**Product:** east-west ground-mount solar rack, a fixed table carrying framed modules on two slopes

**Who and why**
- For farms and small businesses that use power morning and evening and sell little at noon.
- Installers want one kit that two fitters can build without lifting gear.

**Must carry**
- 24 modules, 1,650 x 992 x 35 mm, 18.5 kg, 39.8 V open circuit. The first build has 19; the rest follow later.
- Modules are held on their long sides, 350 to 480 mm from each end, covering at most 11 mm of the frame's face.

**Must stand on**
- The groundworks contractor's bored piles, placed where we ask. Each is good for 20 kN of lift and 8 kN m.
- Four 12 mm bars, 190 mm square, stand 500 mm out of each pile head. We build from there up.
- Piles may be 25 mm off their place and 15 mm off level.

**Targets**
- Plot: 7.5 m across the slopes, 7 m along the ridge
- Height: at most 2.6 m; low edge at least 1.3 m up, for grazing
- Tilt: at least 8 degrees, so that rain washes the glass
- Gusts of 50 m/s; snow of 1.4 kN/m2
- A row of modules may bow 15 mm at most under full load
- No part over 4 m; no hand lift over 25 kg
- Inverter inputs: 600 V at most, down to -20 C
- Every metal part earthed through less than 0.1 ohm
- 25 years outdoors without repainting
- Any module can be changed without lifting another

**Business**
- 2,000 tables a year
- Kit price to installers about EUR 2,600, without modules and groundwork
- We are a mid-sized metal fabricator: sawing, milling, turning, laser cutting, folding, pressing, welding, assembly and a site crew. We buy in castings, forgings, extrusions, rolled sections, mouldings, coatings, concrete and fasteners.

**Design reasoning**

**What the wind and snow ask**

The brief's gust is 50 m/s and its snow 1.4 kN/m2. I size for 60 m/s and 1.6 kN/m2, so that an exposed site doesn't need another kit. At 60 m/s and a pressure coefficient of 0.9, the uplift is 0.9 x 0.6 x 60² = 1.94 kPa, or 3.2 kN a module. Snow gives 2.6 kN, so wind governs. Twenty-four modules pull up with about 76 kN, far more than the table weighs. The piles hold it down, and everything from module to pile has to work in tension.

**Fitting 24 modules on the plot**

A single row of 12 portrait modules on each slope would be 12 x 1,017 mm = 12.2 m long. Two rows of six on each slope give a table 6,570 mm across and 6,225 mm along. The tilt is 10 degrees. At 15 degrees, with the same low edge, the ridge would rise by 280 mm and use up nearly all the height allowed.

**Three lines of feet, three frames**

A single line of piles under the ridge would be the cheapest groundwork. But a 50 m/s gust that lifts one slope only puts about 10.9 kN on a middle frame, with a lever of 1.28 m to the pile's head: 14 kN m on a pile good for 8. So each frame has a centre foot and two outer ones, with posts 2,450 mm out. Posts, struts and rafters make triangles, and the legs work mainly in push and pull.

Along the ridge, two frames would save three piles, and a full row would balance on them at a spacing of about 3.3 m. But a row that holds only four modules leaves one overhang empty, and its rails would bow by some 17 mm under the brief's snow. Three frames, 2,300 mm apart, keep that below 5wL⁴/384EI = 5 x 1.11 x 2,300⁴ / (384 x 69,000 x 710,000) = 8.3 mm, however the row is filled. Crossed angles in both bays of both outer rows stop sway along the ridge.

**Aluminium sections that do the fixing**

Galvanised roll-formed steel is cheaper by the kilo. But every sawn end and drilled hole would be bare steel, and one rolled strip can't give a closed box, an undercut nut channel and a beaded foot together. An extrusion can. The long members and brackets are 6061-T6, anodised 15 microns.

Rails and rafters share a 58 mm beaded foot and a channel with a 22 mm mouth. One M8 tilt-in nut serves every module clamp and rail clamp, and a clamp can stand wherever a module's edge falls.

- **Rail:** 90 mm high. Taken as a simple span, wL²/8 = 1.56 x 2,300²/8 = 1.03 kN m. On a modulus of about 14,800 mm³ that is 70 MPa; the alloy yields at 240.
- **Rafter:** 80 mm high, 2,700 mm long. The lowest rail pulls with 3.9 kN, 388 mm beyond the post's joint. On about 15,800 mm³ that gives 96 MPa in bending.

A rail run is 6,224 mm long, so the 4 m limit forces a joint. The lengths are 3,600 and 2,620 mm with a 4 mm gap. The joint lies 522 mm behind the middle frame, where the bending moment of a full row passes close to zero. A half-filled row gives about 0.3 kN m there. On the 8,700 mm³ of a 260 mm hollow splice with four tapping screws that is 34 MPa.

**Joints that don't crush or slip**

The legs are 55 mm square tubes with 3.5 mm walls. Tightening an M12 bolt across a hollow tube would crush it, so a bush 0.6 mm shorter than the tube is wide lies in both walls. At 60 N m the bolt pulls with 60 / (0.2 x 0.012) = 25 kN. Up to 2.5 kN of that draws the cheeks in; the rest holds 22.5 x 0.25 x 2 = 11 kN by friction. I estimate the worst leg at 8.8 kN. A fifth of the preload can go before a joint slips; a test has to show that less does.

**Feet for piles that are out of place**

Bolts cast into the concrete would have to be held to the frame's line while it sets. Instead a 400 x 400 x 600 mm block is poured round the pile's bars. The foot is set to its line and the cured block is drilled through it, up to 30 mm from the nominal place. Slots in the base give 20 mm each way across the slopes. Upright slots with ribs at 2.5 mm give 20 mm each way in height. The braces have five holes at each end, pitched 20 and 25 mm, so their length also adjusts.

The centre foot takes the cross wind in the direction of its slots. A 16 mm dowel, drilled in last, fixes it. The outer feet rely on friction.

**Two strings and one earth wire**

All 24 modules in series would give 955 V. One string a slope gives 12 x 39.8 = 478 V, or about 545 V at -20 C. Each string runs out along one row and back along the other, and both its ends lie capped at the rear edge.

Anodising insulates, so the joints have to bite through it. Stainless clips, strips and washers with pierced teeth bond modules, rails, rafters and tubes. Serrated screws and flanges bond the splices, T-joints and braces. One uncut 16 mm² copper wire lies in an open-sided lug on each rail run.

**Making 2,000 a year at the price**

The price decides how the brackets are made. Cast or fully milled T-joints, 48,000 a year, would need a mould or long machine time. As slices of an extruded profile they need a saw, a drill and a tap. Anchor plates, clamps, nuts, lugs and ribbed washers follow the same route, so each of these shapes must be constant along one axis. The braces are stock angle.

Clips, strips and bonding washers are stamped from 0.5 mm stainless strip. Hairpins and stirrups are bent from rod. Modules, connectors, anchors, dowels, starter bars, ties and fasteners are bought.

**Order of building**

1. Lower the welded cages over the pile bars and pour the blocks.
2. Line up each frame's three plates, drill, anchor, and dowel the centre one.
3. Lower in the supports, each joined at the factory; bolt them together at the ridge, tighten the foot bolts and bolt on the braces.
4. Lay the front rails, screw in the splices, push on the rear rails, then clamp the runs.
5. From a railed staging across the table, feed in nuts and clips, lay the modules with their leads already tied, and tighten the clamps.
6. Lay and pinch the earth wire and join it to the site's electrode, and only then plug the leads together, since a full string is live at 478 V.

**Check against the brief**

- **Modules:** met. There are 24 places, 19 filled. Rails cross 412 mm from the module ends, and clamps cover 9 mm of the face.
- **Plot:** met, 6.57 x 6.23 m.
- **Height:** met, 2,305 mm with the feet fully raised.
- **Low edge:** met. With the feet fully lowered the module edge is at 1,653 mm and the rafter ends at 1,539 mm.
- **Tilt:** met, 10 degrees.
- **Pile errors:** met, 30 mm in place and 20 mm in level.
- **Wind and snow:** rails and rafters hold by calculation. The clamps' grip isn't shown: bolts, beads and lips need a sum for 3.9 kN a crossing and up to 8.8 kN a T-joint. I estimate a centre pile at 13 kN of lift and 5.5 kN m, inside its rating. Anchors and dowels are to be tested against their approvals.
- **Bow:** to be tested. The rails bend 8.3 mm at most under snow, 9.1 with the dead weight, and 0.6 mm of play in the splices adds about 4, against 15.
- **Longest part:** met, 3,600 mm; the earth wire comes coiled.
- **Hand lift:** met. A side support weighs about 16 kg and a module with its leads just under 19, against 25, so two fitters need no lifting gear.
- **Voltage:** met. At a usual 0.31% a kelvin, 478 x (1 + 45 x 0.0031) = 545 V at -20 C; 600 V would take 0.57%.
- **Earthing and 25-year life:** to be tested. The anchor plates lie on damp concrete, whose alkali eats anodising; a layer to part them isn't in the model yet.
- **Changing a module:** met. Its four clamps come off from above. Those of the upper rows start 1,650 + 20 + 412 = 2,082 mm in from the low edge, too far to reach from a ladder. So the fitters' instructions must call for a railed staging across the table, in step 5 as well as for a swap; its hire adds to the cost of both.
- **Price:** not costed. Sliced profiles, one channel nut and stock angle serve it, but the kit has to be costed against EUR 2,600 before release, and the machine hours for 2,000 a year worked out.

Three more weak spots stay open. The wind rating is only as good as the piles, since a block weighs just 2.3 kN; the contractor has yet to be asked for a pull test. The outer feet resist sliding by bolt tension alone, so their torque needs a yearly check until they get dowels too. And no spring holds up a slackened mid clamp, so changing a module takes a second pair of hands; one should be added.

design.py (build123d, millimetres) builds the pieces and their assembly, and ends with product, the parts list, where each made piece names the folder of its shop programs. Its other words: bodies: what moves as one, the first standing still; joins: how the copies of a body hold; joints: a tree, each at 0 in the pose drawn; flexible: thin and springy; stops: copies that meet at the end of a range; order: each copy with the way it comes from, and how far; show: about six seconds of the product at work; stands: false if it is held, hung or bolted down; mounted: what a wall, door or bench holds; bends: pressed aside as the other moves; carries: the load of its use; yearly: how many are made in a year; spec: the ratings, loads, sizes and flows of such a product; tools: tool points with their payload; harnesses: wires and cables with their ends, holds and runs, cut to length. Part 1 of 3:

FILE: design.py
"""East-west ground-mount solar rack: three aluminium frames on nine concrete blocks, eight rail runs, 19 of 24 modules fitted."""
from math import atan2, ceil, cos, degrees, dist, hypot, pi, radians, sin, sqrt, tan

from build123d import *


# Table
TILT = 10
WEST, EAST = SIDES = (-1, 1)
FRAME_PITCH = 2300
FRAME_YS = (-FRAME_PITCH, 0, FRAME_PITCH)
BAYS = range(len(FRAME_YS) - 1)
POST_X = 2450  # outer posts, each over the middle of its block
UPPER, LOWER = ROWS = (0, 1)
PLACES = 6  # modules in a full row
FIRST_FITTED = {(WEST, UPPER): 0, (WEST, LOWER): 0, (EAST, UPPER): 2, (EAST, LOWER): 3}  # places count from the front
MODULE_GAP, ROW_GAP, RIDGE_GAP = 25, 20, 30

# Foundation
BLOCK_W, BLOCK_H = 400, 600
ANCHOR_D, ANCHOR_L, ANCHOR_THREAD = 12, 160, 80  # wedge anchor, drilled in through the foot once that is set out
WEDGE_NECK, WEDGE_CONE, WEDGE_SLEEVE, WEDGE_SLITS, WEDGE_SLIT = 10, 6, 16, 3, 1  # its slit sleeve is drawn spread against the hole
ANCHOR_SPAN, ANCHOR_PROUD = 120, 30  # it ends below the foot bolts at their lowest setting
DOWEL_D, DOWEL_L, DOWEL_HOLE, DOWEL_CHAMFER = 16, 100, 16.5, 1.6  # ISO 2338, drilled in through the centre foot, under its post
DRILL_POINT = 0.3  # its length, in diameters
MASONRY_OVERSIZE, DUST_ROOM = 0.2, 10  # what a masonry drill cuts over its size; depth to spare under an anchor
STIRRUP_D, STIRRUP_W, STIRRUP_BEND, STIRRUP_GAP = 8, 292, 20, 1  # on the centre line
STIRRUP_LEVELS = (80, 290, 500)
CAGE_BAR_D, CAGE_BAR_W, CAGE_BAR_BEND, COVER = 12, 240, 30, 50
CAGE_BAR_H = BLOCK_H - COVER - CAGE_BAR_D / 2
STARTER_D, STARTER_SPAN, STARTER_LAP = 12, 190, 500  # the pile's four main bars, where they stand out of its head
STEEL_ROOM = 0.4  # on the diameter, for the ribs of bars that are drawn plain

# Tubes; a span runs from bolt to bolt
TUBE = 55
TUBE_WALL, TUBE_R, TUBE_END = 3.5, 4, 24
POST_FOOT, STRUT_FOOT, OUTER_STRUT_FOOT = 30, 24, 20  # past the foot bolt, where wind along the ridge bends the posts and centre struts
OUTER_POST_SPAN, CENTRE_POST_SPAN, OUTER_STRUT_SPAN, CENTRE_STRUT_SPAN, RIDGE_SPAN = 920, 1190, 1245, 1395, 960
HOLE_M8, HOLE_M10, HOLE_M12 = 9, 11, 13
PROFILE_PLAY = 0.3  # a side, where one extrusion slides in another
BUSH_L = SPACER_L = TUBE - 0.6  # sawn to +-0.3, neither stands proud of a tube that is 0.3 narrow, so the bolt grips the tube first
SPACER_D, SPACER_WALL, SPACER_HOLE = 16, 2.5, 16.2  # lies in both walls, and keeps an M10 bolt from crushing the tube
BUSH_D, BUSH_WALL, BUSH_HOLE = 20, 3.5, 20.2  # through both ends of every tube, so that its M12 bolts take their full torque

# Bonding washer, clipped over the front wall at each end of a tube
BOND_L, BOND_W, BOND_T, BOND_LIP, BOND_SLOT, BOND_TOOTH_H = 42, 46, 0.5, 6, 15, 0.15  # its lip is centred by the tube's bore
BOND_MIDDLE, BOND_RANGE = (POST_FOOT + OUTER_STRUT_FOOT) / 2, POST_FOOT - OUTER_STRUT_FOOT  # one slot suits every tube's end
BOND_TEETH_UP, BOND_TEETH_DOWN = (26, 8), (34, 8)  # pitch across and along the tube: clear of the bush, and under the cheek at any angle
CHEEK_PLAY = 0.35  # a side, over the teeth; tube and cheeks are each extruded to +-0.3
CHEEK_GAP = TUBE + BOND_T + 2 * (BOND_TOOTH_H + CHEEK_PLAY)
TUBE_Y = BOND_T - (CHEEK_GAP - TUBE) / 2  # the bolt draws each cheek in by 0.5; they are drawn unbent, with the washer on the front one

# Anchor plates and ribbed washers
OUTER_PLATE_L, CENTRE_PLATE_L, PLATE_W, PLATE_H, PLATE_CORNER = 120, 185, 160, 100, 8
PLATE_T, PLATE_CHEEK = 10, 5
OUTER_PLATE_TUBES, CENTRE_PLATE_TUBES = 2, 3
FOOT_PITCH, FOOT_BOLT_H, FOOT_ADJUST, ANCHOR_SLOT = 65, 65, 20, 14
RIB_PITCH, RIB_H, CHEEK_RIBS, WASHER_RIBS = 2.5, 1, 28, 12
RIBBED_W, RIBBED_T = WASHER_RIBS * RIB_PITCH, 5

# T-joints and post head
JOINT_L, JOINT_W, JOINT_DROP, JOINT_EDGE = 80, 110, 60, 20
JOINT_T, JOINT_WEB, JOINT_CHEEK = 12, 8, 6
HEAD_L, HEAD_MITRE, HEAD_DROP, HEAD_BOLT_SPAN = 120, 20, 50, 84

# Braces
BRACE_W, BRACE_T, BRACE_END = 40, 4, 65
BRACE_STEPS, BRACE_SPARE_HOLES = (20, 25), 2  # pitch of five holes at each end: 30 longer or shorter in steps of 5, for blocks set off their place
BRACE_LOW, BRACE_RISE = 220, 430  # lower bolt above the foot bolt, upper bolt above that
BRACE_SPAN = round(hypot(FRAME_PITCH, BRACE_RISE))

# Nut channel and beaded sole, alike on rails and rafters
MOUTH, LIP_T, CHANNEL_H = 22, 4, 23  # every clamp bolt reaches 8.5 or more into a nut that lies on the floor
LIP_UNDERCUT = 20  # degrees: the nut's wings centre on the lips and draw them together
NUT_SEAT, NUT_SEAT_RUN = 27, 3  # its walls keep the nut square at every height, from the floor to the lips
SOLE_W, BEAD_W, BEAD_H = 58, 2.5, 6.5
NUT_L, NUT_H, NUT_BOSS, NUT_EDGE, NUT_SHOULDER = 28, 12, 16, 2, 7
NUT_W, NUT_SEAT_H = NUT_SEAT - 2 * PROFILE_PLAY, CHANNEL_H - NUT_H + NUT_EDGE

# Rafters, rails and splices
RAFTER_L, RAFTER_W, RAFTER_H = 2700, 44, 80
RAIL_H, RAIL_TOP_W, RAIL_TOP_T, RAIL_FOOT_W, RAIL_TAPER = 90, 44, 2, 46, 4
RAFTER_SOLE_T, RAFTER_WALL, RAFTER_CHANNEL_WALL = 4, 2, 3.5  # sole and channel take the clamps' pull under uplift
RAIL_SOLE_T, RAIL_WALL, RAIL_FLOOR = 3.5, 1.8, 2.5
RAIL_FRONT = -3080  # rows are laid from this end, so the modules' tolerances add up toward the rear
FRONT_RAIL_L = 3600  # the splice lies midway between two module clamps, where the run's bending moment is least
REAR_RAIL_L = 2620  # with room for the earthing lug, and 28 to spare for a row that runs long
RAIL_GAP = 4  # between the two lengths of a run
SPLICE_L, SPLICE_WALL = 260, 3
SPLICE_SCREWS, SPLICE_SCREW_H = ((1, 50), (-1, 100)), 32  # wall and distance from the rail's end
SCREW_D, SCREW_L, SCREW_HOLE, SEAL_D, SEAL_T = 6.3, 19, 7, 14, 2  # tapping screws of splices and T-joints
SCREW_PILOT, STOP_PILOT = 5.4, 5.6  # in the splice's wall and the rafter's sole: 64% and 50% of the thread's depth
SEAL_SQUEEZE = 0.4
SCREW_PITCH, SCREW_TIP_D, SCREW_POINT, SCREW_COLLAR, SCREW_HEAD_H = 1.8, 2, 4, 1.2, 6

# Clamps
CLAMP_L, JOINT_CLAMP_L, CLAMP_SEAT, JOINT_CLAMP_SEAT, CLAMP_OFFSET = 40, JOINT_L, 13, 15.5, 39
CLAMP_HEEL, CLAMP_LEG, CLAMP_BEND, CLAMP_HOOK_W, CLAMP_HOOK_H = 15, 5, 3, 2.8, 2
MID_CLAMP_L, MID_DEPTH, END_CLAMP_L, END_REACH = 40, 14, 44, 15
CLAMP_WALL, CLAMP_FLOOR = 3.5, 6.5  # the floor carries the bolt's preload in bending
WING_T, WING_LAP, WING_TIP, WING_SLOPE, WING_CROWN = 4, 9, 2, 4, 8
DRILL_LINE_W, DRILL_LINE_H = 1, 0.3  # a vee from the die, on which the drill centres

# Earthing
CLIP_L, CLIP_W, CLIP_T, CLIP_CORNER = 40, 40, 0.5, 2
TOOTH_D, TOOTH_H = 1.2, 0.2  # 0.8 kN presses a tooth home; a clamp gives it 1.3
TEETH_UP, TEETH_DOWN = (34, 33), (27, 33)  # pitch across and along the rail: all stand between a lip and a module's frame
STRIP_L, STRIP_W = 2 * (CLAMP_OFFSET + CLAMP_HEEL), CLAMP_L  # under a rail and both its clamps
STRIP_TEETH_UP, STRIP_TEETH_DOWN = (28, 44), (35, 44)  # pitch across and along the rafter: over its lips, under the rail's walls
LUG_L, LUG_BASE, LUG_BACK, LUG_NEAR, LUG_FAR, LUG_H, LUG_JAW = 40, 12.5, 19, 9, 24, 23, 10
LUG_WIRE_Y, LUG_FLOOR, LUG_SEAT, LUG_LIP = 17, 4, 6.6, 3  # the wire is laid in from the side, over the lip, and drops into the seat
LUG_FROM_END, LUG_BESIDE_RAIL, EARTH_WIRE_D = 25, 75, 5
TERMINAL_W, TERMINAL_T, TERMINAL_L, TERMINAL_TUBE, TERMINAL_BORE, TERMINAL_BARREL = 13, 2, 23.5, 7.5, 5.5, 11  # lug M8 for 16 mm2
TERMINAL_HOLE, TERMINAL_NECK, TERMINAL_FLARE, TERMINAL_AXIS = 8.4, 9.5, 3, 4
STUD_D, STUD_L, STUD_FROM_POST = 8, 40, 120  # earth stud in a brace, with 12 of thread to spare for the lug of the site's electrode
TIE_W, TIE_T, TIE_HEAD = 4.8, 1.3, (7.9, 8, 5.6)
RAIL_TIE_YS, RAFTER_TIE_S, TIE_HEIGHTS = (2880, 2600), 2760, (1400, 1180, 960)  # the earth wire's ties on rail, rafter and post

# Modules
MODULE_L, MODULE_W, MODULE_H = 1650, 992, 35
FRAME_FACE, FRAME_FLANGE, FRAME_WALL, LAMINATE_T = 11, 30, 1.5, 4.5
LAMINATE_ROOM = 1.5  # round the glass in the frame's groove, filled with silicone
CELL, CELL_CORNER, CELL_T, CELL_PITCH, CELLS = 156, 13, 0.3, (160, 159), (10, 6)
BOX_L, BOX_W, BOX_H, BOX_CORNER, BOX_INSET, GLAND_D, GLAND_L = 90, 110, 20, 6, 100, 12, 12  # junction box
LEAD_D, LEAD_L, LEAD_ENDS, LEAD_AMPS = 6, 1000, 25, 9.2  # 4 mm2 solar cable, alike on every module; its ends lie in gland and connector
TIE_SLOT_L, TIE_SLOT_W, TIE_BRIDGE = 8, 3, 6  # the frame comes with deburred tie slots in its flange
NEAR_TIE, FAR_TIE, LINK_TIES = 245, 395, (110, 340)  # slots at the box's end, each way from its middle; the link's are pairs
SIDE_TIE = 195  # slot in each long side, from that end

# PV connectors, 4 mm, to the sizes of PV female and PV male
PLUG_D, PLUG_NUT_L, PLUG_CHAMFER, FEMALE_L, MALE_L = 18.8, 20, 3, 38, 55
BARREL_D, BARREL_L, STEP_D, STEP_L, PIN_D, PIN_L = 8, 22.5, 9.2, 4.5, 4, 9
SLEEVE_D, SLEEVE_MOUTH, SLEEVE_MOUTH_L, SLEEVE_BORE, SLEEVE_L = 12, 9.7, 5, 8.1, 23
LATCH_X, LATCH_T, LATCH_W, LATCH_L, LATCH_ROOT, LATCH_NOSE, BARB = 6.8, 1.2, 3, 8, 8, 3, 0.5
KEEPER_T, KEEPER_W, WINDOW_L, WINDOW_W = 4, 6, 16.1, 3.4
HOLDER_L, HOLDER_T, HOLDER_GRIP, HOLDER_DROP, HOLDER_MOUTH = 10, 0.6, 12, 11, 16
PLUG_FROM_EDGE = 130  # both halves of a pair hang under one module, out of the rain
CAP_END, CAP_GRIP, CAP_BORE, CAP_SQUEEZE = 2, 10, 7.5, 1  # sealing caps of the strings' ends, drawn as moulded

# Ways of the cables; a length is the free length from hold to hold
LEAD_BEND, LEAD_SAG, LEAD_DRIP = 55, 5, 25  # radius of a lead's fold, how far it hangs under the flange, and the depth of a drip loop
LEAD_TO_SIDE, LEAD_ROUND_ROW = 480, 150  # from the gland to the first tie; from the last tie round into the other row
EASE, DRIP_EASE, SPAN_EASE = 1, 7, 2  # over the straight way: between ties, in a drip loop, and from lug to lug
# The earth wire's length, and its bends from the hold before: down the slope, to the rear, and below
WIRE_TO_RAIL = 400, ((45, 0, 0), (85, -30, 22), (75, -100, 80), (25, -175, 104))
WIRE_TO_RAFTER = 320, ((50, -150, 8),)
WIRE_UNDER_RAFTER = 345, ((-20, -65, 20), (-95, -72, 75), (-170, -25, 100))
WIRE_TO_POST = 380, ((-160, -35, 80),)
WIRE_TO_STUD, WIRE_DRIP = 255, 65  # the drip loop's length, and its depth under the terminal

# Standard fasteners by thread size
HEX_AF = {6: 10, 8: 13, 12: 18}
HEX_HEAD = {6: 4, 8: 5.3}
HEX_NUT_H = {8: 6.8, 12: 10.8}  # ISO 4032
FLANGE_HEAD = {10: (15, 9.2, 22.3, 1.5), 12: (16, 11.5, 26.6, 1.8)}  # DIN 6921: across flats, height, the flange's diameter and edge
FLANGE_NUT = {8: (13, 8, 17.9, 1.2), 10: (15, 10, 21.8, 1.5), 12: (18, 12, 26, 1.8)}  # DIN 6923, likewise
FLANGE_BOLT_THREAD = {10: 26, 12: 30}  # the rest of the shank is plain
HEAD_SLOPE, SERRATIONS, SERRATION_L, SERRATION_W = 24, 12, 3, 0.5
LARGE_WASHER, FLAT_WASHER = (13, 37, 3), (8.4, 16, 1.6)  # bore, outside, thickness
SPRING_WASHER = {8: (8.1, 12.7, 2), 12: (12.2, 21.1, 2.5)}  # pressed flat
SOCKET_HEAD_D, SOCKET_HEAD_H, SOCKET_AF, SOCKET_DEPTH, SOCKET_CHAMFER = 13, 8, 6, 4.4, 0.8  # ISO 4762 M8
WASHER_SPLIT = 0.5
CLAMP_BOLT_L, MID_BOLT_L, TUBE_BOLT_L, JOINT_BOLT_L, BRACE_BOLT_L, LUG_SCREW_L = 35, 50, 100, 90, 80, 16
CLAMP_THREAD, LUG_SCREW_D = 8, 6
PITCH = {6: 1, 8: 1.25, 10: 1.5, 12: 1.75}
COUNTERSINK = {6: 6.6, 8: 9}  # lead-in of a tapped hole, 90 degrees

# Levels on a slope, square to it, from the modules' top face
MODULE_SEAT = -MODULE_H
RAIL_TOP = MODULE_SEAT - CLIP_T
RAIL_SOLE = RAIL_TOP - RAIL_H
RAFTER_TOP = RAIL_SOLE - CLIP_T
RAFTER_SOLE = RAFTER_TOP - RAFTER_H
JOINT_LEVEL = RAFTER_SOLE - JOINT_DROP

SIN, COS = sin(radians(TILT)), cos(radians(TILT))
MODULE_PITCH = MODULE_W + MODULE_GAP
OUTER_PLATE_X = -FOOT_PITCH / 2  # toward the ridge from the post
FOOT_Z = BLOCK_H + FOOT_BOLT_H
POST_YS = [y + TUBE_Y for y in FRAME_YS]
POST_S = (POST_X - RIDGE_GAP / 2 - JOINT_LEVEL * SIN) / COS
RIDGE_Z = FOOT_Z + OUTER_POST_SPAN + POST_S * SIN - JOINT_LEVEL * COS
RIDGE_TUBE_Z = FOOT_Z + CENTRE_POST_SPAN + HEAD_DROP + TUBE / 2
BRACE_HOLES = (BRACE_LOW, BRACE_LOW + BRACE_RISE)
HOLES_IN_BRACE = [end + k * step for end, step in zip((0, BRACE_SPAN), BRACE_STEPS) for k in range(-BRACE_SPARE_HOLES, BRACE_SPARE_HOLES + 1)]
HEAD_HOLES = [(RIDGE_SPAN + way * HEAD_BOLT_SPAN) / 2 for way in (-1, 1)]
ROW_S = [MODULE_L / 2 + row * (MODULE_L + ROW_GAP) for row in ROWS]
RAFTER_S = MODULE_L + ROW_GAP / 2
LAMINATE_TOP = MODULE_H - FRAME_WALL
BOX_Z = LAMINATE_TOP - LAMINATE_T - BOX_H / 2
TIE_LINE = FRAME_FLANGE - TIE_BRIDGE / 2  # where a lead lies under the flange, from the module's edge
LINK_LINE = TIE_LINE - TIE_BRIDGE - TIE_SLOT_W  # a second lead beside it

UP = (Align.CENTER, Align.CENTER, Align.MIN)
DOWN = (Align.CENTER, Align.CENTER, Align.MAX)


# Extruded sections: corners (across, up), or (across, up, radius)
def both_halves(half):
    """A symmetric outline from its right half, which runs upward."""
    return [*half, *((-u, *rest) for u, *rest in reversed(half))]


def sole(wall_at, thickness):
    """The beaded foot that a clamp hooks over."""
    edge = SOLE_W / 2
    return [(edge, 0, 0.5), (edge, BEAD_H, 0.5), (edge - BEAD_W, BEAD_H, 0.5), (edge - BEAD_W, thickness), (wall_at, thickness)]


def undercut(width):
    """How far the lips' underside has risen from the mouth, at that width."""
    return (width - MOUTH) / 2 * tan(radians(LIP_UNDERCUT))


def channel(top, upper_half, floor_half):
    """Undercut lip, nut seat, and the wider room below in which the nut tilts."""
    lip, under = MOUTH / 2, top - LIP_T
    return [(lip, top, 0.5), (lip, under), (NUT_SEAT / 2, under + undercut(NUT_SEAT)), (NUT_SEAT / 2, top - NUT_SEAT_H),
            (upper_half, top - NUT_SEAT_H - NUT_SEAT_RUN), (floor_half, top - CHANNEL_H, 1)]


def ribs(root, middle, count):
    """A zigzag of ribs running upward about the height middle."""
    return [(root + RIB_H * (k % 2), middle + (k - count) * RIB_PITCH / 2) for k in range(2 * count + 1)]


def drill_line(top):
    """Crosses the bolt's axis, from right to left."""
    return [(DRILL_LINE_W / 2, top), (0, top - DRILL_LINE_H), (-DRILL_LINE_W / 2, top)]


def wing(way):
    """The crowned lip that bears on a module frame to the right (1) or left (-1), from its root round to the top of its wall."""
    tip, top = FRAME_AT + WING_LAP, MODULE_H + WING_T
    corners = [(FRAME_AT, MODULE_H), (tip, MODULE_H, 0.5), (tip, MODULE_H + WING_TIP, 1.5), (tip - WING_SLOPE, top, WING_CROWN), (FRAME_AT - CLAMP_WALL, top, 1)]
    return [(way * u, *rest) for u, *rest in corners]


def c_clamp(seat):
    """Stands on its heel and hooks over a sole's bead; the bolt's head bears at the height seat."""
    hook = SOLE_W / 2 - BEAD_W - PROFILE_PLAY - CLAMP_OFFSET
    return [(CLAMP_HEEL - CLAMP_LEG, 0, 0.5), (CLAMP_HEEL, 0, 0.5), (CLAMP_HEEL, seat, CLAMP_BEND + CLAMP_LEG), *drill_line(seat),
            (hook - CLAMP_HOOK_W, seat, 1), (hook - CLAMP_HOOK_W, BEAD_H - CLAMP_HOOK_H, 1), (hook, BEAD_H - CLAMP_HOOK_H, 0.5),
            (hook, BEAD_H), (CLAMP_HEEL - CLAMP_LEG, BEAD_H, CLAMP_BEND)]


def rail_side(z, inset=0):
    """Half the rail's width at height z, less inset."""
    return RAIL_FOOT_W / 2 - (z - RAIL_SOLE_T) * tan(radians(RAIL_TAPER)) - inset


def rail_room(inset, z0, z1, radius):
    return both_halves([(rail_side(z, inset), z, radius) for z in (z0, z1)])


RAIL_ROOF, RAIL_EAVES = RAIL_H - CHANNEL_H - RAIL_WALL, RAIL_H - RAIL_TOP_T
RAIL_SECTION = both_halves([*sole(RAIL_FOOT_W / 2, RAIL_SOLE_T), (rail_side(RAIL_EAVES), RAIL_EAVES, 1), (RAIL_TOP_W / 2, RAIL_EAVES), (RAIL_TOP_W / 2, RAIL_H, 0.5),
                            *channel(RAIL_H, rail_side(RAIL_H - NUT_SEAT_H - NUT_SEAT_RUN, RAIL_WALL), rail_side(RAIL_H - CHANNEL_H, RAIL_WALL))])
RAIL_VOID = rail_room(RAIL_WALL, RAIL_FLOOR, RAIL_ROOF, 1)
SPLICE_TOP = RAIL_ROOF - 2 * PROFILE_PLAY  # it lies on the rail's floor, so all its play is above
SPLICE_SECTION = rail_room(RAIL_WALL + PROFILE_PLAY, RAIL_FLOOR, SPLICE_TOP, 2)
SPLICE_VOID = rail_room(RAIL_WALL + PROFILE_PLAY + SPLICE_WALL, RAIL_FLOOR + SPLICE_WALL, SPLICE_TOP - SPLICE_WALL, 1)

RAFTER_INSIDE, RAFTER_CHANNEL = RAFTER_W / 2 - RAFTER_WALL, RAFTER_W / 2 - RAFTER_CHANNEL_WALL
RAFTER_SECTION = both_halves([*sole(RAFTER_W / 2, RAFTER_SOLE_T), (RAFTER_W / 2, RAFTER_H, 2), *channel(RAFTER_H, RAFTER_CHANNEL, RAFTER_CHANNEL)])
BESIDE_SEAT = [(NUT_SEAT / 2 + RAFTER_WALL, LIP_T), (RAFTER_INSIDE, LIP_T), (RAFTER_INSIDE, NUT_SEAT_H), (NUT_SEAT / 2 + RAFTER_WALL, NUT_SEAT_H - RAFTER_WALL / 2)]
RAFTER_VOIDS = [both_halves([(RAFTER_INSIDE, RAFTER_SOLE_T, 1), (RAFTER_INSIDE, RAFTER_H - CHANNEL_H - RAFTER_WALL, 1)]),
                *([(way * u, RAFTER_H - depth, 1) for u, depth in BESIDE_SEAT[::-way]] for way in (-1, 1))]

CHEEK_ROOT = CHEEK_GAP / 2 + PLATE_CHEEK
PLATE_SECTION = both_halves([(PLATE_W / 2, 0), (PLATE_W / 2, PLATE_T), (CHEEK_ROOT, PLATE_T, 4), *ribs(CHEEK_ROOT, FOOT_BOLT_H, CHEEK_RIBS),
                             (CHEEK_GAP / 2, PLATE_H), (CHEEK_GAP / 2, PLATE_T, 1)])
RIBBED_SECTION = [(RIB_H + RIBBED_T, -RIBBED_W / 2), (RIB_H + RIBBED_T, RIBBED_W / 2), *ribs(0, 0, WASHER_RIBS)[::-1]]

JOINT_SIDE = CHEEK_GAP / 2 + JOINT_CHEEK
JOINT_SECTION = both_halves([(CHEEK_GAP / 2, -JOINT_WEB, 3), (CHEEK_GAP / 2, -JOINT_DROP - JOINT_EDGE, 2), (JOINT_SIDE, -JOINT_DROP - JOINT_EDGE, 1),
                             (JOINT_SIDE, -JOINT_T, 1), (JOINT_W / 2, -JOINT_T, 2), (JOINT_W / 2, 0, 0.5)])
HEAD_H = HEAD_DROP + JOINT_EDGE
HEAD_SECTION = both_halves([(CHEEK_GAP / 2, -JOINT_CHEEK, 3), (CHEEK_GAP / 2, -HEAD_H, 2), (JOINT_SIDE, -HEAD_H, 1), (JOINT_SIDE, 0, 3)])

RAIL_CLAMP_SECTION, JOINT_CLAMP_SECTION = c_clamp(CLAMP_SEAT), c_clamp(JOINT_CLAMP_SEAT)
FRAME_AT = MODULE_GAP / 2
MID_SOLE = MODULE_H - MID_DEPTH
MID_SEAT = MID_SOLE + CLAMP_FLOOR
MID_SECTION = both_halves([(FRAME_AT, MID_SOLE, 0.5), *wing(1), (FRAME_AT - CLAMP_WALL, MID_SEAT, 1)])
END_SEAT = CLAMP_SEAT - CLIP_T
END_SECTION = [(END_REACH - CLAMP_WALL, 0, 0.5), (END_REACH, 0, 0.5), (END_REACH, END_SEAT, 1), *drill_line(END_SEAT), (CLAMP_WALL - FRAME_AT, END_SEAT, 1),
               *wing(-1)[::-1], (-FRAME_AT, END_SEAT - CLAMP_FLOOR, 1), (END_REACH - CLAMP_WALL, END_SEAT - CLAMP_FLOOR, 1)]
NUT_SECTION = both_halves([(NUT_BOSS / 2, -NUT_H, 2.5), (NUT_BOSS / 2, -NUT_SHOULDER), (NUT_W / 2, -NUT_EDGE), (NUT_W / 2, undercut(NUT_W)), (MOUTH / 2, 0)])
LUG_WALL, LUG_RIM, LUG_ROOF = LUG_WIRE_Y - LUG_SEAT / 2, LUG_WIRE_Y + LUG_SEAT / 2, LUG_H - LUG_JAW
LUG_SECTION = [(-LUG_BACK, 0, 0.5), (LUG_FAR, 0, 0.5), (LUG_FAR, LUG_FLOOR + LUG_LIP, 1), (LUG_RIM, LUG_FLOOR + LUG_LIP, 0.4),
               (LUG_RIM, LUG_FLOOR, EARTH_WIRE_D / 2), (LUG_WALL, LUG_FLOOR, EARTH_WIRE_D / 2), (LUG_WALL, LUG_ROOF, 0.5), (LUG_FAR, LUG_ROOF, 1),
               (LUG_FAR, LUG_H, 1), (LUG_NEAR, LUG_H, 1), (LUG_NEAR, LUG_BASE, 1), (-LUG_BACK, LUG_BASE, 1)]


def profile(length, outline, *voids):
    """The end face of an extrusion that lies along x, centred on the origin."""
    with BuildSketch(Plane.YZ.offset(-length / 2)) as face:
        for corners in (outline, *voids):
            Polygon(*[c[:2] for c in corners], align=None, mode=Mode.ADD if corners is outline else Mode.SUBTRACT)
            for u, v, radius in (c for c in corners if len(c) == 3):
                fillet(face.vertices().sort_by_distance((u, v, 0))[0], radius)
    return face.sketch


def tapped_hole(d, depth=None):
    CounterSinkHole(d / 2, COUNTERSINK[d] / 2, depth, counter_sink_angle=90)


# Foundation
def make_anchor_bolt():
    """Wedge anchor, stainless because rain stands round it in the foot's slot and it can't be changed; the origin is its threaded end."""
    shank, sleeve, cone = ANCHOR_D / 2, (ANCHOR_D + MASONRY_OVERSIZE) / 2, WEDGE_CONE - ANCHOR_L
    with BuildPart() as bolt:
        with BuildSketch(Plane.XZ):
            Polygon((0, 0), (0, -ANCHOR_L), (shank, -ANCHOR_L), (WEDGE_NECK / 2, cone), (sleeve, cone),
                    (sleeve, cone + WEDGE_SLEEVE), (shank, cone + WEDGE_SLEEVE), (shank, 0), align=None)
        revolve(axis=Axis.Z)
        with Locations((0, 0, cone)), PolarLocations(sleeve, WEDGE_SLITS):
            Box(2 * WEDGE_SLIT, WEDGE_SLIT, WEDGE_SLEEVE, align=UP, mode=Mode.SUBTRACT)
    return bolt.part


def make_dowel():
    """Takes the cross wind from a centre foot, whose slots run that way."""
    with BuildPart() as dowel:
        Cylinder(DOWEL_D / 2, DOWEL_L, align=UP)
        chamfer(dowel.edges().filter_by(GeomType.CIRCLE), DOWEL_CHAMFER)
    return dowel.part


def make_starter_bar(d=STARTER_D):
    """Ties a block to its pile."""
    with BuildPart() as bar:
        Cylinder(d / 2, STARTER_LAP, align=UP)  # drawn from the ground up; below, it runs on unbroken to the foot of the pile
    return bar.part


def make_cage_bar(d=CAGE_BAR_D):
    """Hairpin that leads the anchors' pull down to the starter bars; it stands on the pile's head, at z = 0."""
    y = CAGE_BAR_W / 2
    with BuildPart() as bar:
        with BuildLine():
            FilletPolyline((0, -y, 0), (0, -y, CAGE_BAR_H), (0, y, CAGE_BAR_H), (0, y, 0), radius=CAGE_BAR_BEND)
        with BuildSketch(Plane((0, -y, 0))):
            Circle(d / 2)
        sweep()
    return bar.part


def make_stirrup(d=STIRRUP_D):
    a, end = STIRRUP_W / 2, STIRRUP_GAP / 2
    with BuildPart() as stirrup:
        with BuildLine():
            FilletPolyline((a, end), (a, a), (-a, a), (-a, -a), (a, -a), (a, -end), radius=STIRRUP_BEND)
        with BuildSketch(Plane((a, end, 0), z_dir=(0, 1, 0))):
            Circle(d / 2)
        sweep()
    return stirrup.part


# Places in a block; the anchors' are measured from the middle of its foot
ANCHOR_DEPTH, DOWEL_DEPTH = ANCHOR_L - ANCHOR_PROUD + DUST_ROOM, DOWEL_L - PLATE_T
ANCHORS_IN_BLOCK = [Pos(0, way * ANCHOR_SPAN / 2, BLOCK_H) for way in (-1, 1)]
BARS_IN_BLOCK = [Pos(way * (STIRRUP_W - STIRRUP_D - CAGE_BAR_D) / 2, 0, 0) for way in (-1, 1)]
STARTERS_IN_BLOCK = [Pos(u * STARTER_SPAN / 2, v * STARTER_SPAN / 2, 0) for u in (-1, 1) for v in (-1, 1)]
STIRRUPS_IN_BLOCK = [Pos(0, 0, level) for level in STIRRUP_LEVELS]
STEEL_IN_BLOCK = {"starter": (make_starter_bar, STARTER_D, STARTERS_IN_BLOCK), "bar": (make_cage_bar, CAGE_BAR_D, BARS_IN_BLOCK),
                  "stirrup": (make_stirrup, STIRRUP_D, STIRRUPS_IN_BLOCK)}


def holes_in_block(plate_x, dowelled):
    """Mouth, diameter, and depth without the drill's point."""
    anchors = [(Pos(plate_x, 0) * at, ANCHOR_D + MASONRY_OVERSIZE, ANCHOR_DEPTH) for at in ANCHORS_IN_BLOCK]
    return anchors + [(Pos(plate_x, 0, BLOCK_H), DOWEL_D + MASONRY_OVERSIZE, DOWEL_DEPTH)] * dowelled


def block(plate_x, dowelled=False):
    """Pier of C25/30, cast in place on its cured pile, round the cage and the starter bars. It is drilled where its foot comes to lie, up to 30 off this place."""
    steel = [(make(d + STEEL_ROOM), places) for make, d, places in STEEL_IN_BLOCK.values()]
    with BuildPart() as pier:
        Box(BLOCK_W, BLOCK_W, BLOCK_H, align=UP)
        for insert, places in steel:
            with Locations(*places):
                add(insert, mode=Mode.SUBTRACT)
        for mouth, d, depth in holes_in_block(plate_x, dowelled):
            with BuildSketch(Plane(mouth * TO_FRONT)):
                Polygon((0, 0), (0, -depth - DRILL_POINT * d), (d / 2, -depth), (d / 2, 0), align=None)
            revolve(axis=Axis(mouth), mode=Mode.SUBTRACT)
    return pier.part


def make_centre_block():
    return block(0, dowelled=True)


def make_outer_block():
    return block(OUTER_PLATE_X)


# Feet
def anchor_plate(length, tubes, dowelled=False):
    """Foot with two ribbed cheeks: upright slots set the height, slots in the base the place."""
    with BuildPart() as plate:
        extrude(profile(length, PLATE_SECTION), length, dir=(1, 0, 0))
        with BuildSketch():
            RectangleRounded(length, PLATE_W, PLATE_CORNER)
            with GridLocations(0, ANCHOR_SPAN, 1, 2):
                SlotCenterToCenter(2 * FOOT_ADJUST, ANCHOR_SLOT, mode=Mode.SUBTRACT)
            if dowelled:
                Circle(DOWEL_HOLE / 2, mode=Mode.SUBTRACT)
        extrude(amount=PLATE_H, mode=Mode.INTERSECT)
        with BuildSketch(Plane.XZ) as cheek:
            Rectangle(length, PLATE_H, align=(Align.CENTER, Align.MIN))
            fillet(cheek.vertices().group_by(Axis.Y)[-1], PLATE_CORNER)
            with Locations((0, FOOT_BOLT_H)), GridLocations(FOOT_PITCH, 0, tubes, 1):
                SlotCenterToCenter(2 * FOOT_ADJUST, HOLE_M12, rotation=90, mode=Mode.SUBTRACT)
        extrude(amount=PLATE_W, both=True, mode=Mode.INTERSECT)
    return plate.part


def make_outer_anchor_plate():
    return anchor_plate(OUTER_PLATE_L, OUTER_PLATE_TUBES)


def make_centre_anchor_plate():
    return anchor_plate(CENTRE_PLATE_L, CENTRE_PLATE_TUBES, dowelled=True)


def make_ribbed_washer():
    with BuildPart() as washer:
        extrude(profile(RIBBED_W, RIBBED_SECTION), RIBBED_W, dir=(1, 0, 0))
        with Locations(Plane.XZ):
            Hole(HOLE_M12 / 2)
    return washer.part


# Frames
def tube(span, start, spacer_holes=()):
    """Square tube along x, with its first bolt (a leg's foot) at the origin; start is the length before that bolt."""
    with BuildPart() as part:
        with BuildSketch(Plane.YZ.offset(-start)):
            RectangleRounded(TUBE, TUBE, TUBE_R)
            RectangleRounded(TUBE - 2 * TUBE_WALL, TUBE - 2 * TUBE_WALL, TUBE_R - TUBE_WALL, mode=Mode.SUBTRACT)
        extrude(amount=start + span + TUBE_END)
        with Locations(Plane.XZ), Locations((0, 0), (span, 0)):
            Hole(BUSH_HOLE / 2)
        for x in spacer_holes:
            with Locations((x, 0)):
                Hole(SPACER_HOLE / 2)
    return part.part


def make_spacer():
    with BuildPart() as spacer:
        Cylinder(SPACER_D / 2, SPACER_L)
        Hole(SPACER_D / 2 - SPACER_WALL)
    return spacer.part


def make_foot_bush():
    """The same bush serves a leg's foot, its head and the ends of the ridge tube."""
    with BuildPart() as bush:
        Cylinder(BUSH_D / 2, BUSH_L)
        Hole(BUSH_D / 2 - BUSH_WALL)
    return bush.part


def make_outer_post():
    return tube(OUTER_POST_SPAN, POST_FOOT, BRACE_HOLES)


def make_centre_post():
    return tube(CENTRE_POST_SPAN, POST_FOOT)


def make_outer_strut():
    return tube(OUTER_STRUT_SPAN, OUTER_STRUT_FOOT)


def make_centre_strut():
    return tube(CENTRE_STRUT_SPAN, STRUT_FOOT)


def make_ridge_tube():
    return tube(RIDGE_SPAN, TUBE_END, HEAD_HOLES)


def make_post_head():
    """Channel that straddles the centre post and carries the ridge tube."""
    foot = HEAD_L / 2 - HEAD_H * tan(radians(HEAD_MITRE))
    with BuildPart() as head:
        extrude(profile(HEAD_L, HEAD_SECTION), HEAD_L, dir=(1, 0, 0))
        with BuildSketch(Plane.XZ):
            Polygon(*both_halves([(foot, -HEAD_H), (HEAD_L / 2, 0)]), align=None)
        extrude(amount=TUBE, both=True, mode=Mode.INTERSECT)
        with GridLocations(HEAD_BOLT_SPAN, 0, 2, 1):
            Hole(HOLE_M10 / 2)
        with Locations(Plane.XZ), Locations((0, -HEAD_DROP)):
            Hole(HOLE_M12 / 2)
    return head.part


def make_t_joint():
    """The rafter lies on its table; a tube is pinned between its cheeks."""
    with BuildPart() as joint:
        extrude(profile(JOINT_L, JOINT_SECTION), JOINT_L, dir=(1, 0, 0))
        with GridLocations(0, 2 * CLAMP_OFFSET, 1, 2):  # tapped M8
            tapped_hole(CLAMP_THREAD)
        Hole(SCREW_HOLE / 2)  # for the stop screw
        with Locations(Plane.XZ), Locations((0, -JOINT_DROP)):
            Hole(HOLE_M12 / 2)
    return joint.part


def make_rafter():
    """A stop screw in the sole places each T-joint, bonds it and keeps it from sliding."""
    with BuildPart() as rafter:
        extrude(profile(RAFTER_L, RAFTER_SECTION, *RAFTER_VOIDS), RAFTER_L, dir=(1, 0, 0))
        with Locations(*STOPS_IN_RAFTER):
            Hole(STOP_PILOT / 2, 2 * RAFTER_SOLE_T)
    return rafter.part


def make_brace():
    """Equal angle with its heel on the x axis and its first bolt at x = 0."""
    with BuildPart() as brace:
        with BuildSketch(Plane.YZ.offset(-BRACE_END)):
            Rectangle(BRACE_W, BRACE_T, align=Align.MIN)
            Rectangle(BRACE_T, BRACE_W, align=Align.MIN)
        extrude(amount=BRACE_SPAN + 2 * BRACE_END)
        with Locations(Plane.XZ), Locations(*((x, BRACE_W / 2) for x in HOLES_IN_BRACE)):
            Hole(HOLE_M10 / 2)
        with Locations(Plane.XZ), Locations((STUD_FROM_POST, BRACE_W / 2)):
            Hole(HOLE_M8 / 2)  # for the earth stud, which goes in the brace nearest the site's electrode
    return brace.part


# Rails
def on_rail_wall(x, wall):
    """A splice screw's place on the sloping wall at +y (1) or -y (-1), with z pointing out."""
    return Pos(x, wall * rail_side(SPLICE_SCREW_H), SPLICE_SCREW_H) * Rot(-wall * (90 - RAIL_TAPER), 0, 0)


SCREWS_IN_RAIL = [on_rail_wall(from_end, wall) for wall, from_end in SPLICE_SCREWS]
RAILS_ON_SPLICE = [Rot(0, 0, turn) * Pos(RAIL_GAP / 2, 0, 0) for turn in (180, 0)]
SCREWS_IN_SPLICE = [end * screw for end in RAILS_ON_SPLICE for screw in SCREWS_IN_RAIL]


def rail(length):
    """Tapered hollow rail along x, with its spliced end at the origin. The screws pass freely through its wall, and cut their thread in the splice."""
    with BuildPart() as part:
        extrude(Pos(length / 2, 0) * profile(length, RAIL_SECTION, RAIL_VOID), length, dir=(1, 0, 0))
        with Locations(*SCREWS_IN_RAIL):
            Hole(SCREW_HOLE / 2, 2 * RAIL_WALL)
    return part.part


def make_front_rail():
    return rail(FRONT_RAIL_L)


def make_rear_rail():
    return rail(REAR_RAIL_L)


def make_splice():
    with BuildPart() as splice:
        extrude(profile(SPLICE_L, SPLICE_SECTION, SPLICE_VOID), SPLICE_L, dir=(1, 0, 0))
        with Locations(*SCREWS_IN_SPLICE):
            Hole(SCREW_PILOT / 2, 3 * SPLICE_WALL)
    return splice.part


# Clamps; the bolt's axis is z
def sliced(section, length):
    with BuildPart() as part:
        extrude(profile(length, section), length, dir=(1, 0, 0))
        Hole(HOLE_M8 / 2)
    return part.part


def make_rail_clamp():
    return sliced(RAIL_CLAMP_SECTION, CLAMP_L)


def make_joint_clamp():
    return sliced(JOINT_CLAMP_SECTION, JOINT_CLAMP_L)


def make_mid_clamp():
    return sliced(MID_SECTION, MID_CLAMP_L)


def make_end_clamp():
    return sliced(END_SECTION, END_CLAMP_L)


def make_channel_nut():
    """Tilt-in nut, tapped M8; its rising wings hook behind the channel's lips."""
    with BuildPart() as nut:
        extrude(profile(NUT_L, NUT_SECTION), NUT_L, dir=(1, 0, 0))
        tapped_hole(CLAMP_THREAD)
    return nut.part


# Earthing
CLIP_BLANK = (CLIP_W, CLIP_L, TEETH_UP, TEETH_DOWN, (0,), HOLE_M8)
STRIP_BLANK = (STRIP_W, STRIP_L, STRIP_TEETH_UP, STRIP_TEETH_DOWN, (-CLAMP_OFFSET, CLAMP_OFFSET), HOLE_M8)


def teeth(middle, teeth_up, teeth_down, thickness, height):
    """Pierced collars that bite through the anodising: four up, four down, about y = middle."""
    for pitch, z in ((teeth_up, thickness), (teeth_down, -height)):
        with Locations((0, middle, z)), GridLocations(*pitch, 2, 2):
            Cylinder((TOOTH_D + thickness) / 2, height, align=UP)
            Hole(TOOTH_D / 2)


def toothed(width, length, teeth_up, teeth_down, bolts, bolt_hole):
    """Flat stainless strip along y."""
    with BuildPart() as clip:
        with BuildSketch():
            RectangleRounded(width, length, CLIP_CORNER)
        extrude(amount=CLIP_T)
        teeth(0, teeth_up, teeth_down, CLIP_T, TOOTH_H)
        with Locations(*((0, y) for y in bolts)):
            Hole(bolt_hole / 2)
    return clip.part


def make_earthing_clip():
    """Bonds module frames, or a lug, to the channel below."""
    return toothed(*CLIP_BLANK)


def make_bonding_strip():
    """Bonds a rail to a rafter."""
    return toothed(*STRIP_BLANK)


def make_bonding_washer():
    """Bonds a tube to the cheek of a T-joint, post head or anchor plate. It is pushed over the tube's wall at the factory:
    its sprung lip holds it there, and its fold seats on the tube's end, at y = 0, and leads it in between the cheeks."""
    with BuildPart() as washer:
        with BuildSketch() as leaf:
            Rectangle(BOND_W, BOND_L, align=(Align.CENTER, Align.MIN))
            fillet(leaf.vertices().group_by(Axis.Y)[-1], CLIP_CORNER)
            with Locations((0, BOND_MIDDLE)):
                SlotCenterToCenter(BOND_RANGE, BOND_SLOT, rotation=90, mode=Mode.SUBTRACT)
        extrude(amount=BOND_T)
        with BuildSketch(Plane.XZ):
            Rectangle(BOND_W, BOND_T, align=(Align.CENTER, Align.MIN))
        revolve(axis=Axis((0, 0, -TUBE_WALL / 2), (1, 0, 0)), revolution_arc=180)
        with BuildSketch(Plane.XY.offset(-TUBE_WALL)) as lip:
            Rectangle(BOND_W, BOND_LIP, align=(Align.CENTER, Align.MIN))
            fillet(lip.vertices().group_by(Axis.Y)[-1], CLIP_CORNER)
        extrude(amount=-BOND_T)
        teeth(BOND_MIDDLE, BOND_TEETH_UP, BOND_TEETH_DOWN, BOND_T, BOND_TOOTH_H)
    return washer.part


def make_earthing_lug():
    """Lay-in lug: the earth wire passes uncut, and stays whole when one lug is taken off."""
    with BuildPart() as lug:
        extrude(profile(LUG_L, LUG_SECTION), LUG_L, dir=(1, 0, 0))
        Hole(HOLE_M8 / 2)
        with Locations((0, LUG_WIRE_Y, LUG_H)):  # tapped M6 through the jaw, for the screw that pinches the wire in its seat
            tapped_hole(LUG_SCREW_D, LUG_JAW + PITCH[LUG_SCREW_D])
    return lug.part


def make_ring_terminal():
    """Tube lug M8 for 16 mm2; the wire leaves along x."""
    barrel = Plane.YZ.offset(TERMINAL_L - TERMINAL_BARREL)
    with BuildPart() as terminal:
        with BuildSketch():
            Circle(TERMINAL_W / 2)
            Rectangle(TERMINAL_L - TERMINAL_BARREL, TERMINAL_NECK, align=(Align.MIN, Align.CENTER))
            Circle(TERMINAL_HOLE / 2, mode=Mode.SUBTRACT)
        extrude(amount=TERMINAL_T)
        with BuildSketch(barrel.offset(-TERMINAL_FLARE)), Locations((0, TERMINAL_AXIS)):
            Circle(TERMINAL_TUBE / 2)
        extrude(amount=TERMINAL_BARREL + TERMINAL_FLARE)
        with BuildSketch(barrel), Locations((0, TERMINAL_AXIS)):
            Circle(TERMINAL_BORE / 2)
        extrude(amount=TERMINAL_BARREL, mode=Mode.SUBTRACT)
    return terminal.part


def strap(*corners):
    """A tie, drawn tight round the earth wire and a profile with these corners on each side. The wire runs along the x axis, under the profile's middle."""
    r = EARTH_WIRE_D / 2
    lean = atan2(EARTH_WIRE_D, corners[0][0])
    inside = profile(TIE_W, [(0, -r / cos(lean), r), *both_halves([(u, r + v, radius) for u, v, radius in corners])])
    outside = offset(inside, TIE_T)
    (u0, v0, _), (u1, v1, _) = corners[-2:]
    with BuildPart() as tie:
        extrude(outside, TIE_W, dir=(1, 0, 0))
        extrude(inside, TIE_W, dir=(1, 0, 0), mode=Mode.SUBTRACT)
        with Locations(Plane((0, (u0 + u1) / 2, r + (v0 + v1) / 2), (1, 0, 0), (0, v1 - v0, u0 - u1)).offset(TIE_T / 2)):
            Box(*TIE_HEAD, align=UP)  # ratchet head, on the flank, where its tail is pulled and cut
    return tie.part


def make_cable_tie():
    """Round a post."""
    return strap((TUBE / 2, 0, TUBE_R), (TUBE / 2, TUBE, TUBE_R))


def make_rail_tie():
    return strap(*RAIL_SECTION[:2], (RAIL_TOP_W / 2, RAIL_H, 0.5))


def make_rafter_tie():
    return strap(*RAFTER_SECTION[:2], (RAFTER_W / 2, RAFTER_H, 2))


# Module; the frame's back flange lies on z = 0, and the junction box is at +x
def make_module_frame():
    shelf = LAMINATE_TOP - LAMINATE_T
    with BuildPart() as frame:
        Box(MODULE_L, MODULE_W, MODULE_H, align=UP)
        for inset, z0, z1 in ((FRAME_FLANGE, 0, MODULE_H), (FRAME_FACE, FRAME_WALL, MODULE_H), (FRAME_WALL, shelf, LAMINATE_TOP)):
            with Locations((0, 0, z0)):
                Box(MODULE_L - 2 * inset, MODULE_W - 2 * inset, z1 - z0, align=UP, mode=Mode.SUBTRACT)
        with BuildSketch(Plane.XY.offset(FRAME_WALL)):  # the section's hollow
            for inset, mode in ((FRAME_WALL, Mode.ADD), (FRAME_FACE - FRAME_WALL, Mode.SUBTRACT)):
                Rectangle(MODULE_L - 2 * inset, MODULE_W - 2 * inset, mode=mode)
        extrude(amount=shelf - 2 * FRAME_WALL, mode=Mode.SUBTRACT)
        slot_line = (TIE_LINE + LINK_LINE) / 2
        with BuildSketch():  # punched tie slots
            for way in (-1, 1):
                with Locations(*((MODULE_L / 2 - slot_line, way * y) for y in (NEAR_TIE, FAR_TIE))):
                    Rectangle(TIE_SLOT_W, TIE_SLOT_L)
                with Locations(*((MODULE_L / 2 - LINK_LINE, way * y) for y in LINK_TIES)), GridLocations(TIE_BRIDGE + TIE_SLOT_W, 0, 2, 1):
                    Rectangle(TIE_SLOT_W, TIE_SLOT_L)
                with Locations((MODULE_L / 2 - SIDE_TIE, way * (MODULE_W / 2 - slot_line))):
                    Rectangle(TIE_SLOT_L, TIE_SLOT_W)
        extrude(amount=FRAME_WALL, mode=Mode.SUBTRACT)
        with GridLocations(MODULE_L / 2, MODULE_PITCH - TEETH_UP[1], 2, 2), GridLocations(TEETH_UP[0], 0, 2, 1):
            Cylinder((TOOTH_D + CLIP_T) / 2, TOOTH_H, align=UP, mode=Mode.SUBTRACT)  # dents that the clips' teeth press when the clamps are tightened
    return frame.part


def make_module_laminate():
    inset = FRAME_WALL + LAMINATE_ROOM
    with BuildPart() as laminate:
        with Locations((0, 0, LAMINATE_TOP)):
            Box(MODULE_L - 2 * inset, MODULE_W - 2 * inset, LAMINATE_T, align=DOWN)
    return laminate.part

def make_module_cells():
    with BuildSketch() as cell:
        Rectangle(CELL, CELL)
        chamfer(cell.vertices(), CELL_CORNER)
    with BuildPart() as cells:
        with BuildSketch(Plane.XY.offset(LAMINATE_TOP)), GridLocations(*CELL_PITCH, *CELLS):
            add(cell.sketch)
        extrude(amount=CELL_T)
    return cells.part


def make_junction_box():
    with BuildPart() as box:
        with Locations((MODULE_L / 2 - BOX_INSET, 0, BOX_Z)):
            Box(BOX_L, BOX_W, BOX_H)
            fillet(box.edges().filter_by(Axis.Z), BOX_CORNER)
            Cylinder(GLAND_D / 2, BOX_W + 2 * GLAND_L, rotation=(90, 0, 0))
    return box.part


def plug_outline(length):
    """Half outline of a connector's cable nut and body, up to the mating plane."""
    return [(0, -length), (PLUG_D / 2 - PLUG_CHAMFER, -length), (PLUG_D / 2, PLUG_CHAMFER - length), (PLUG_D / 2, PLUG_NUT_L - length),
            (SLEEVE_D / 2, PLUG_NUT_L - length), (SLEEVE_D / 2, 0)]


def make_pv_female():
    """PV female on the plus lead: shoulder on z = 0, barrel toward +z."""
    with BuildPart() as plug:
        with BuildSketch(Plane.XZ):
            Polygon(*plug_outline(FEMALE_L), (STEP_D / 2, 0), (STEP_D / 2, STEP_L), (BARREL_D / 2, STEP_L),
                    (BARREL_D / 2, BARREL_L), (PIN_D / 2, BARREL_L), (PIN_D / 2, STEP_L), (0, STEP_L), align=None)
        revolve(axis=Axis.Z)
    return plug.part


def make_pv_latch():
    """The female connector's two barbed arms on their collar; they are pinched together to release it."""
    outside, root = LATCH_X + LATCH_T, -LATCH_ROOT - LATCH_T
    with BuildPart() as latch:
        with BuildSketch(Plane.XZ):
            Polygon((0, root), (outside, root), (outside, LATCH_L), (outside + BARB, LATCH_L), (outside - BARB, LATCH_L + LATCH_NOSE),
                    (LATCH_X, LATCH_L + LATCH_NOSE), (LATCH_X, -LATCH_ROOT), (0, -LATCH_ROOT), align=None)
        extrude(amount=LATCH_W / 2, both=True)
        mirror(about=Plane.YZ)
        with Locations((0, 0, root)):
            Cylinder(LATCH_X + LATCH_T / 2, LATCH_T, align=UP)
        Hole(SLEEVE_D / 2)
    return latch.part


def make_pv_male():
    """PV male on the minus lead: mouth on z = 0, open toward +z, with a window for each latch."""
    with BuildPart() as plug:
        with BuildSketch():
            with GridLocations(PLUG_D - KEEPER_T, 0, 2, 1):
                Rectangle(KEEPER_T, KEEPER_W)
            Rectangle(WINDOW_L, WINDOW_W, mode=Mode.SUBTRACT)
        extrude(amount=-LATCH_L)
        with BuildSketch(Plane.XZ):
            Polygon(*plug_outline(MALE_L), (SLEEVE_MOUTH / 2, 0), (SLEEVE_MOUTH / 2, -SLEEVE_MOUTH_L),
                    (SLEEVE_BORE / 2, -SLEEVE_MOUTH_L), (SLEEVE_BORE / 2, -SLEEVE_L), (PIN_D / 2, -SLEEVE_L), (PIN_D / 2, PIN_L - SLEEVE_L), (0, PIN_L - SLEEVE_L), align=None)
        revolve(axis=Axis.Z)
    return plug.part


def make_pv_female_cap():
    """Seals on the barrel's step until the inverter's cable is plugged in; it lies on the connector's shoulder, at z = 0."""
    with BuildPart() as cap:
        Cylinder(SLEEVE_D / 2, SLEEVE_L + CAP_END, align=UP)
        Cylinder((STEP_D - CAP_SQUEEZE) / 2, SLEEVE_L, align=UP, mode=Mode.SUBTRACT)
    return cap.part


def make_pv_male_cap():
    """Its hollow spigot seals in the sleeve's mouth, likewise."""
    with BuildPart() as cap:
        Cylinder(SLEEVE_D / 2, CAP_GRIP, align=UP)
        Cylinder((SLEEVE_MOUTH + CAP_SQUEEZE) / 2, STEP_L, align=DOWN)
        with Locations((0, 0, CAP_GRIP - CAP_END)):
            Cylinder(CAP_BORE / 2, CAP_GRIP + STEP_L, align=DOWN, mode=Mode.SUBTRACT)
    return cap.part


def make_connector_clip():
    """Spring clip on the edge of the frame's flange, which runs along y at the origin; a connector hangs in its ring."""
    with BuildPart() as clip:
        with BuildSketch(Plane.XZ):
            with Locations((-HOLDER_T, -HOLDER_T)):
                Rectangle(HOLDER_GRIP + HOLDER_T, FRAME_WALL + 2 * HOLDER_T, align=Align.MIN)
            Rectangle(HOLDER_GRIP, FRAME_WALL, align=Align.MIN, mode=Mode.SUBTRACT)
            Rectangle(HOLDER_T, HOLDER_DROP, align=Align.MAX)
            with Locations((0, -HOLDER_DROP)):
                Circle(PLUG_D / 2 + HOLDER_T)
                Circle(PLUG_D / 2, mode=Mode.SUBTRACT)
                Rectangle(HOLDER_MOUTH, PLUG_D, align=(Align.CENTER, Align.MAX), mode=Mode.SUBTRACT)
        extrude(amount=HOLDER_L / 2, both=True)
    return clip.part


# Standard fasteners
def make_hex_bolt(d, length):
    with BuildPart() as bolt:
        with BuildSketch():
            RegularPolygon(HEX_AF[d] / 2, 6, major_radius=False)
        extrude(amount=HEX_HEAD[d])
        Cylinder(d / 2, length, align=DOWN)
    return bolt.part


def make_hex_nut(d):
    with BuildPart() as nut:
        with BuildSketch():
            RegularPolygon(HEX_AF[d] / 2, 6, major_radius=False)
            Circle(d / 2, mode=Mode.SUBTRACT)
        extrude(amount=HEX_NUT_H[d])
    return nut.part


def serrated_head(flats, height, flange, edge):
    """Hexagon on a flange whose teeth lock it and cut through the anodising."""
    with BuildPart() as head:
        with BuildSketch():
            RegularPolygon(flats / 2, 6, major_radius=False)
        extrude(amount=height)
        with BuildSketch(Plane.XZ):
            Polygon((0, 0), (flange / 2, 0), (flange / 2, edge), (0, edge + flange / 2 * tan(radians(HEAD_SLOPE))), align=None)
        revolve(axis=Axis.Z)
        with PolarLocations(flange / 2, SERRATIONS):
            Box(2 * SERRATION_L, SERRATION_W, SERRATION_W, rotation=(45, 0, 0), mode=Mode.SUBTRACT)
    return head.part


def make_flange_bolt(d, length):
    with BuildPart() as bolt:
        add(serrated_head(*FLANGE_HEAD[d]))
        Cylinder(d / 2, length, align=DOWN)
    return bolt.part


def make_flange_nut(d):
    with BuildPart() as nut:
        add(serrated_head(*FLANGE_NUT[d]))
        Hole(d / 2)
    return nut.part


def make_washer(bore, outside, thickness, split=False):
    with BuildPart() as washer:
        with BuildSketch():
            Circle(outside / 2)
            Circle(bore / 2, mode=Mode.SUBTRACT)
            if split:
                Rectangle(outside, WASHER_SPLIT, align=(Align.MIN, Align.CENTER), mode=Mode.SUBTRACT)
        extrude(amount=thickness)
    return washer.part


def make_socket_bolt(length):
    with BuildPart() as bolt:
        Cylinder(SOCKET_HEAD_D / 2, SOCKET_HEAD_H, align=UP)
        chamfer(bolt.edges().sort_by(Axis.Z)[-1], SOCKET_CHAMFER)
        Cylinder(CLAMP_THREAD / 2, length, align=DOWN)
        with BuildSketch(Plane.XY.offset(SOCKET_HEAD_H)):
            RegularPolygon(SOCKET_AF / 2, 6, major_radius=False)
        extrude(amount=-SOCKET_DEPTH, mode=Mode.SUBTRACT)
    return bolt.part


SCREW_SHANK = [(0, -SCREW_L), (SCREW_TIP_D / 2, -SCREW_L), (SCREW_D / 2, SCREW_POINT - SCREW_L), (SCREW_D / 2, 0)]
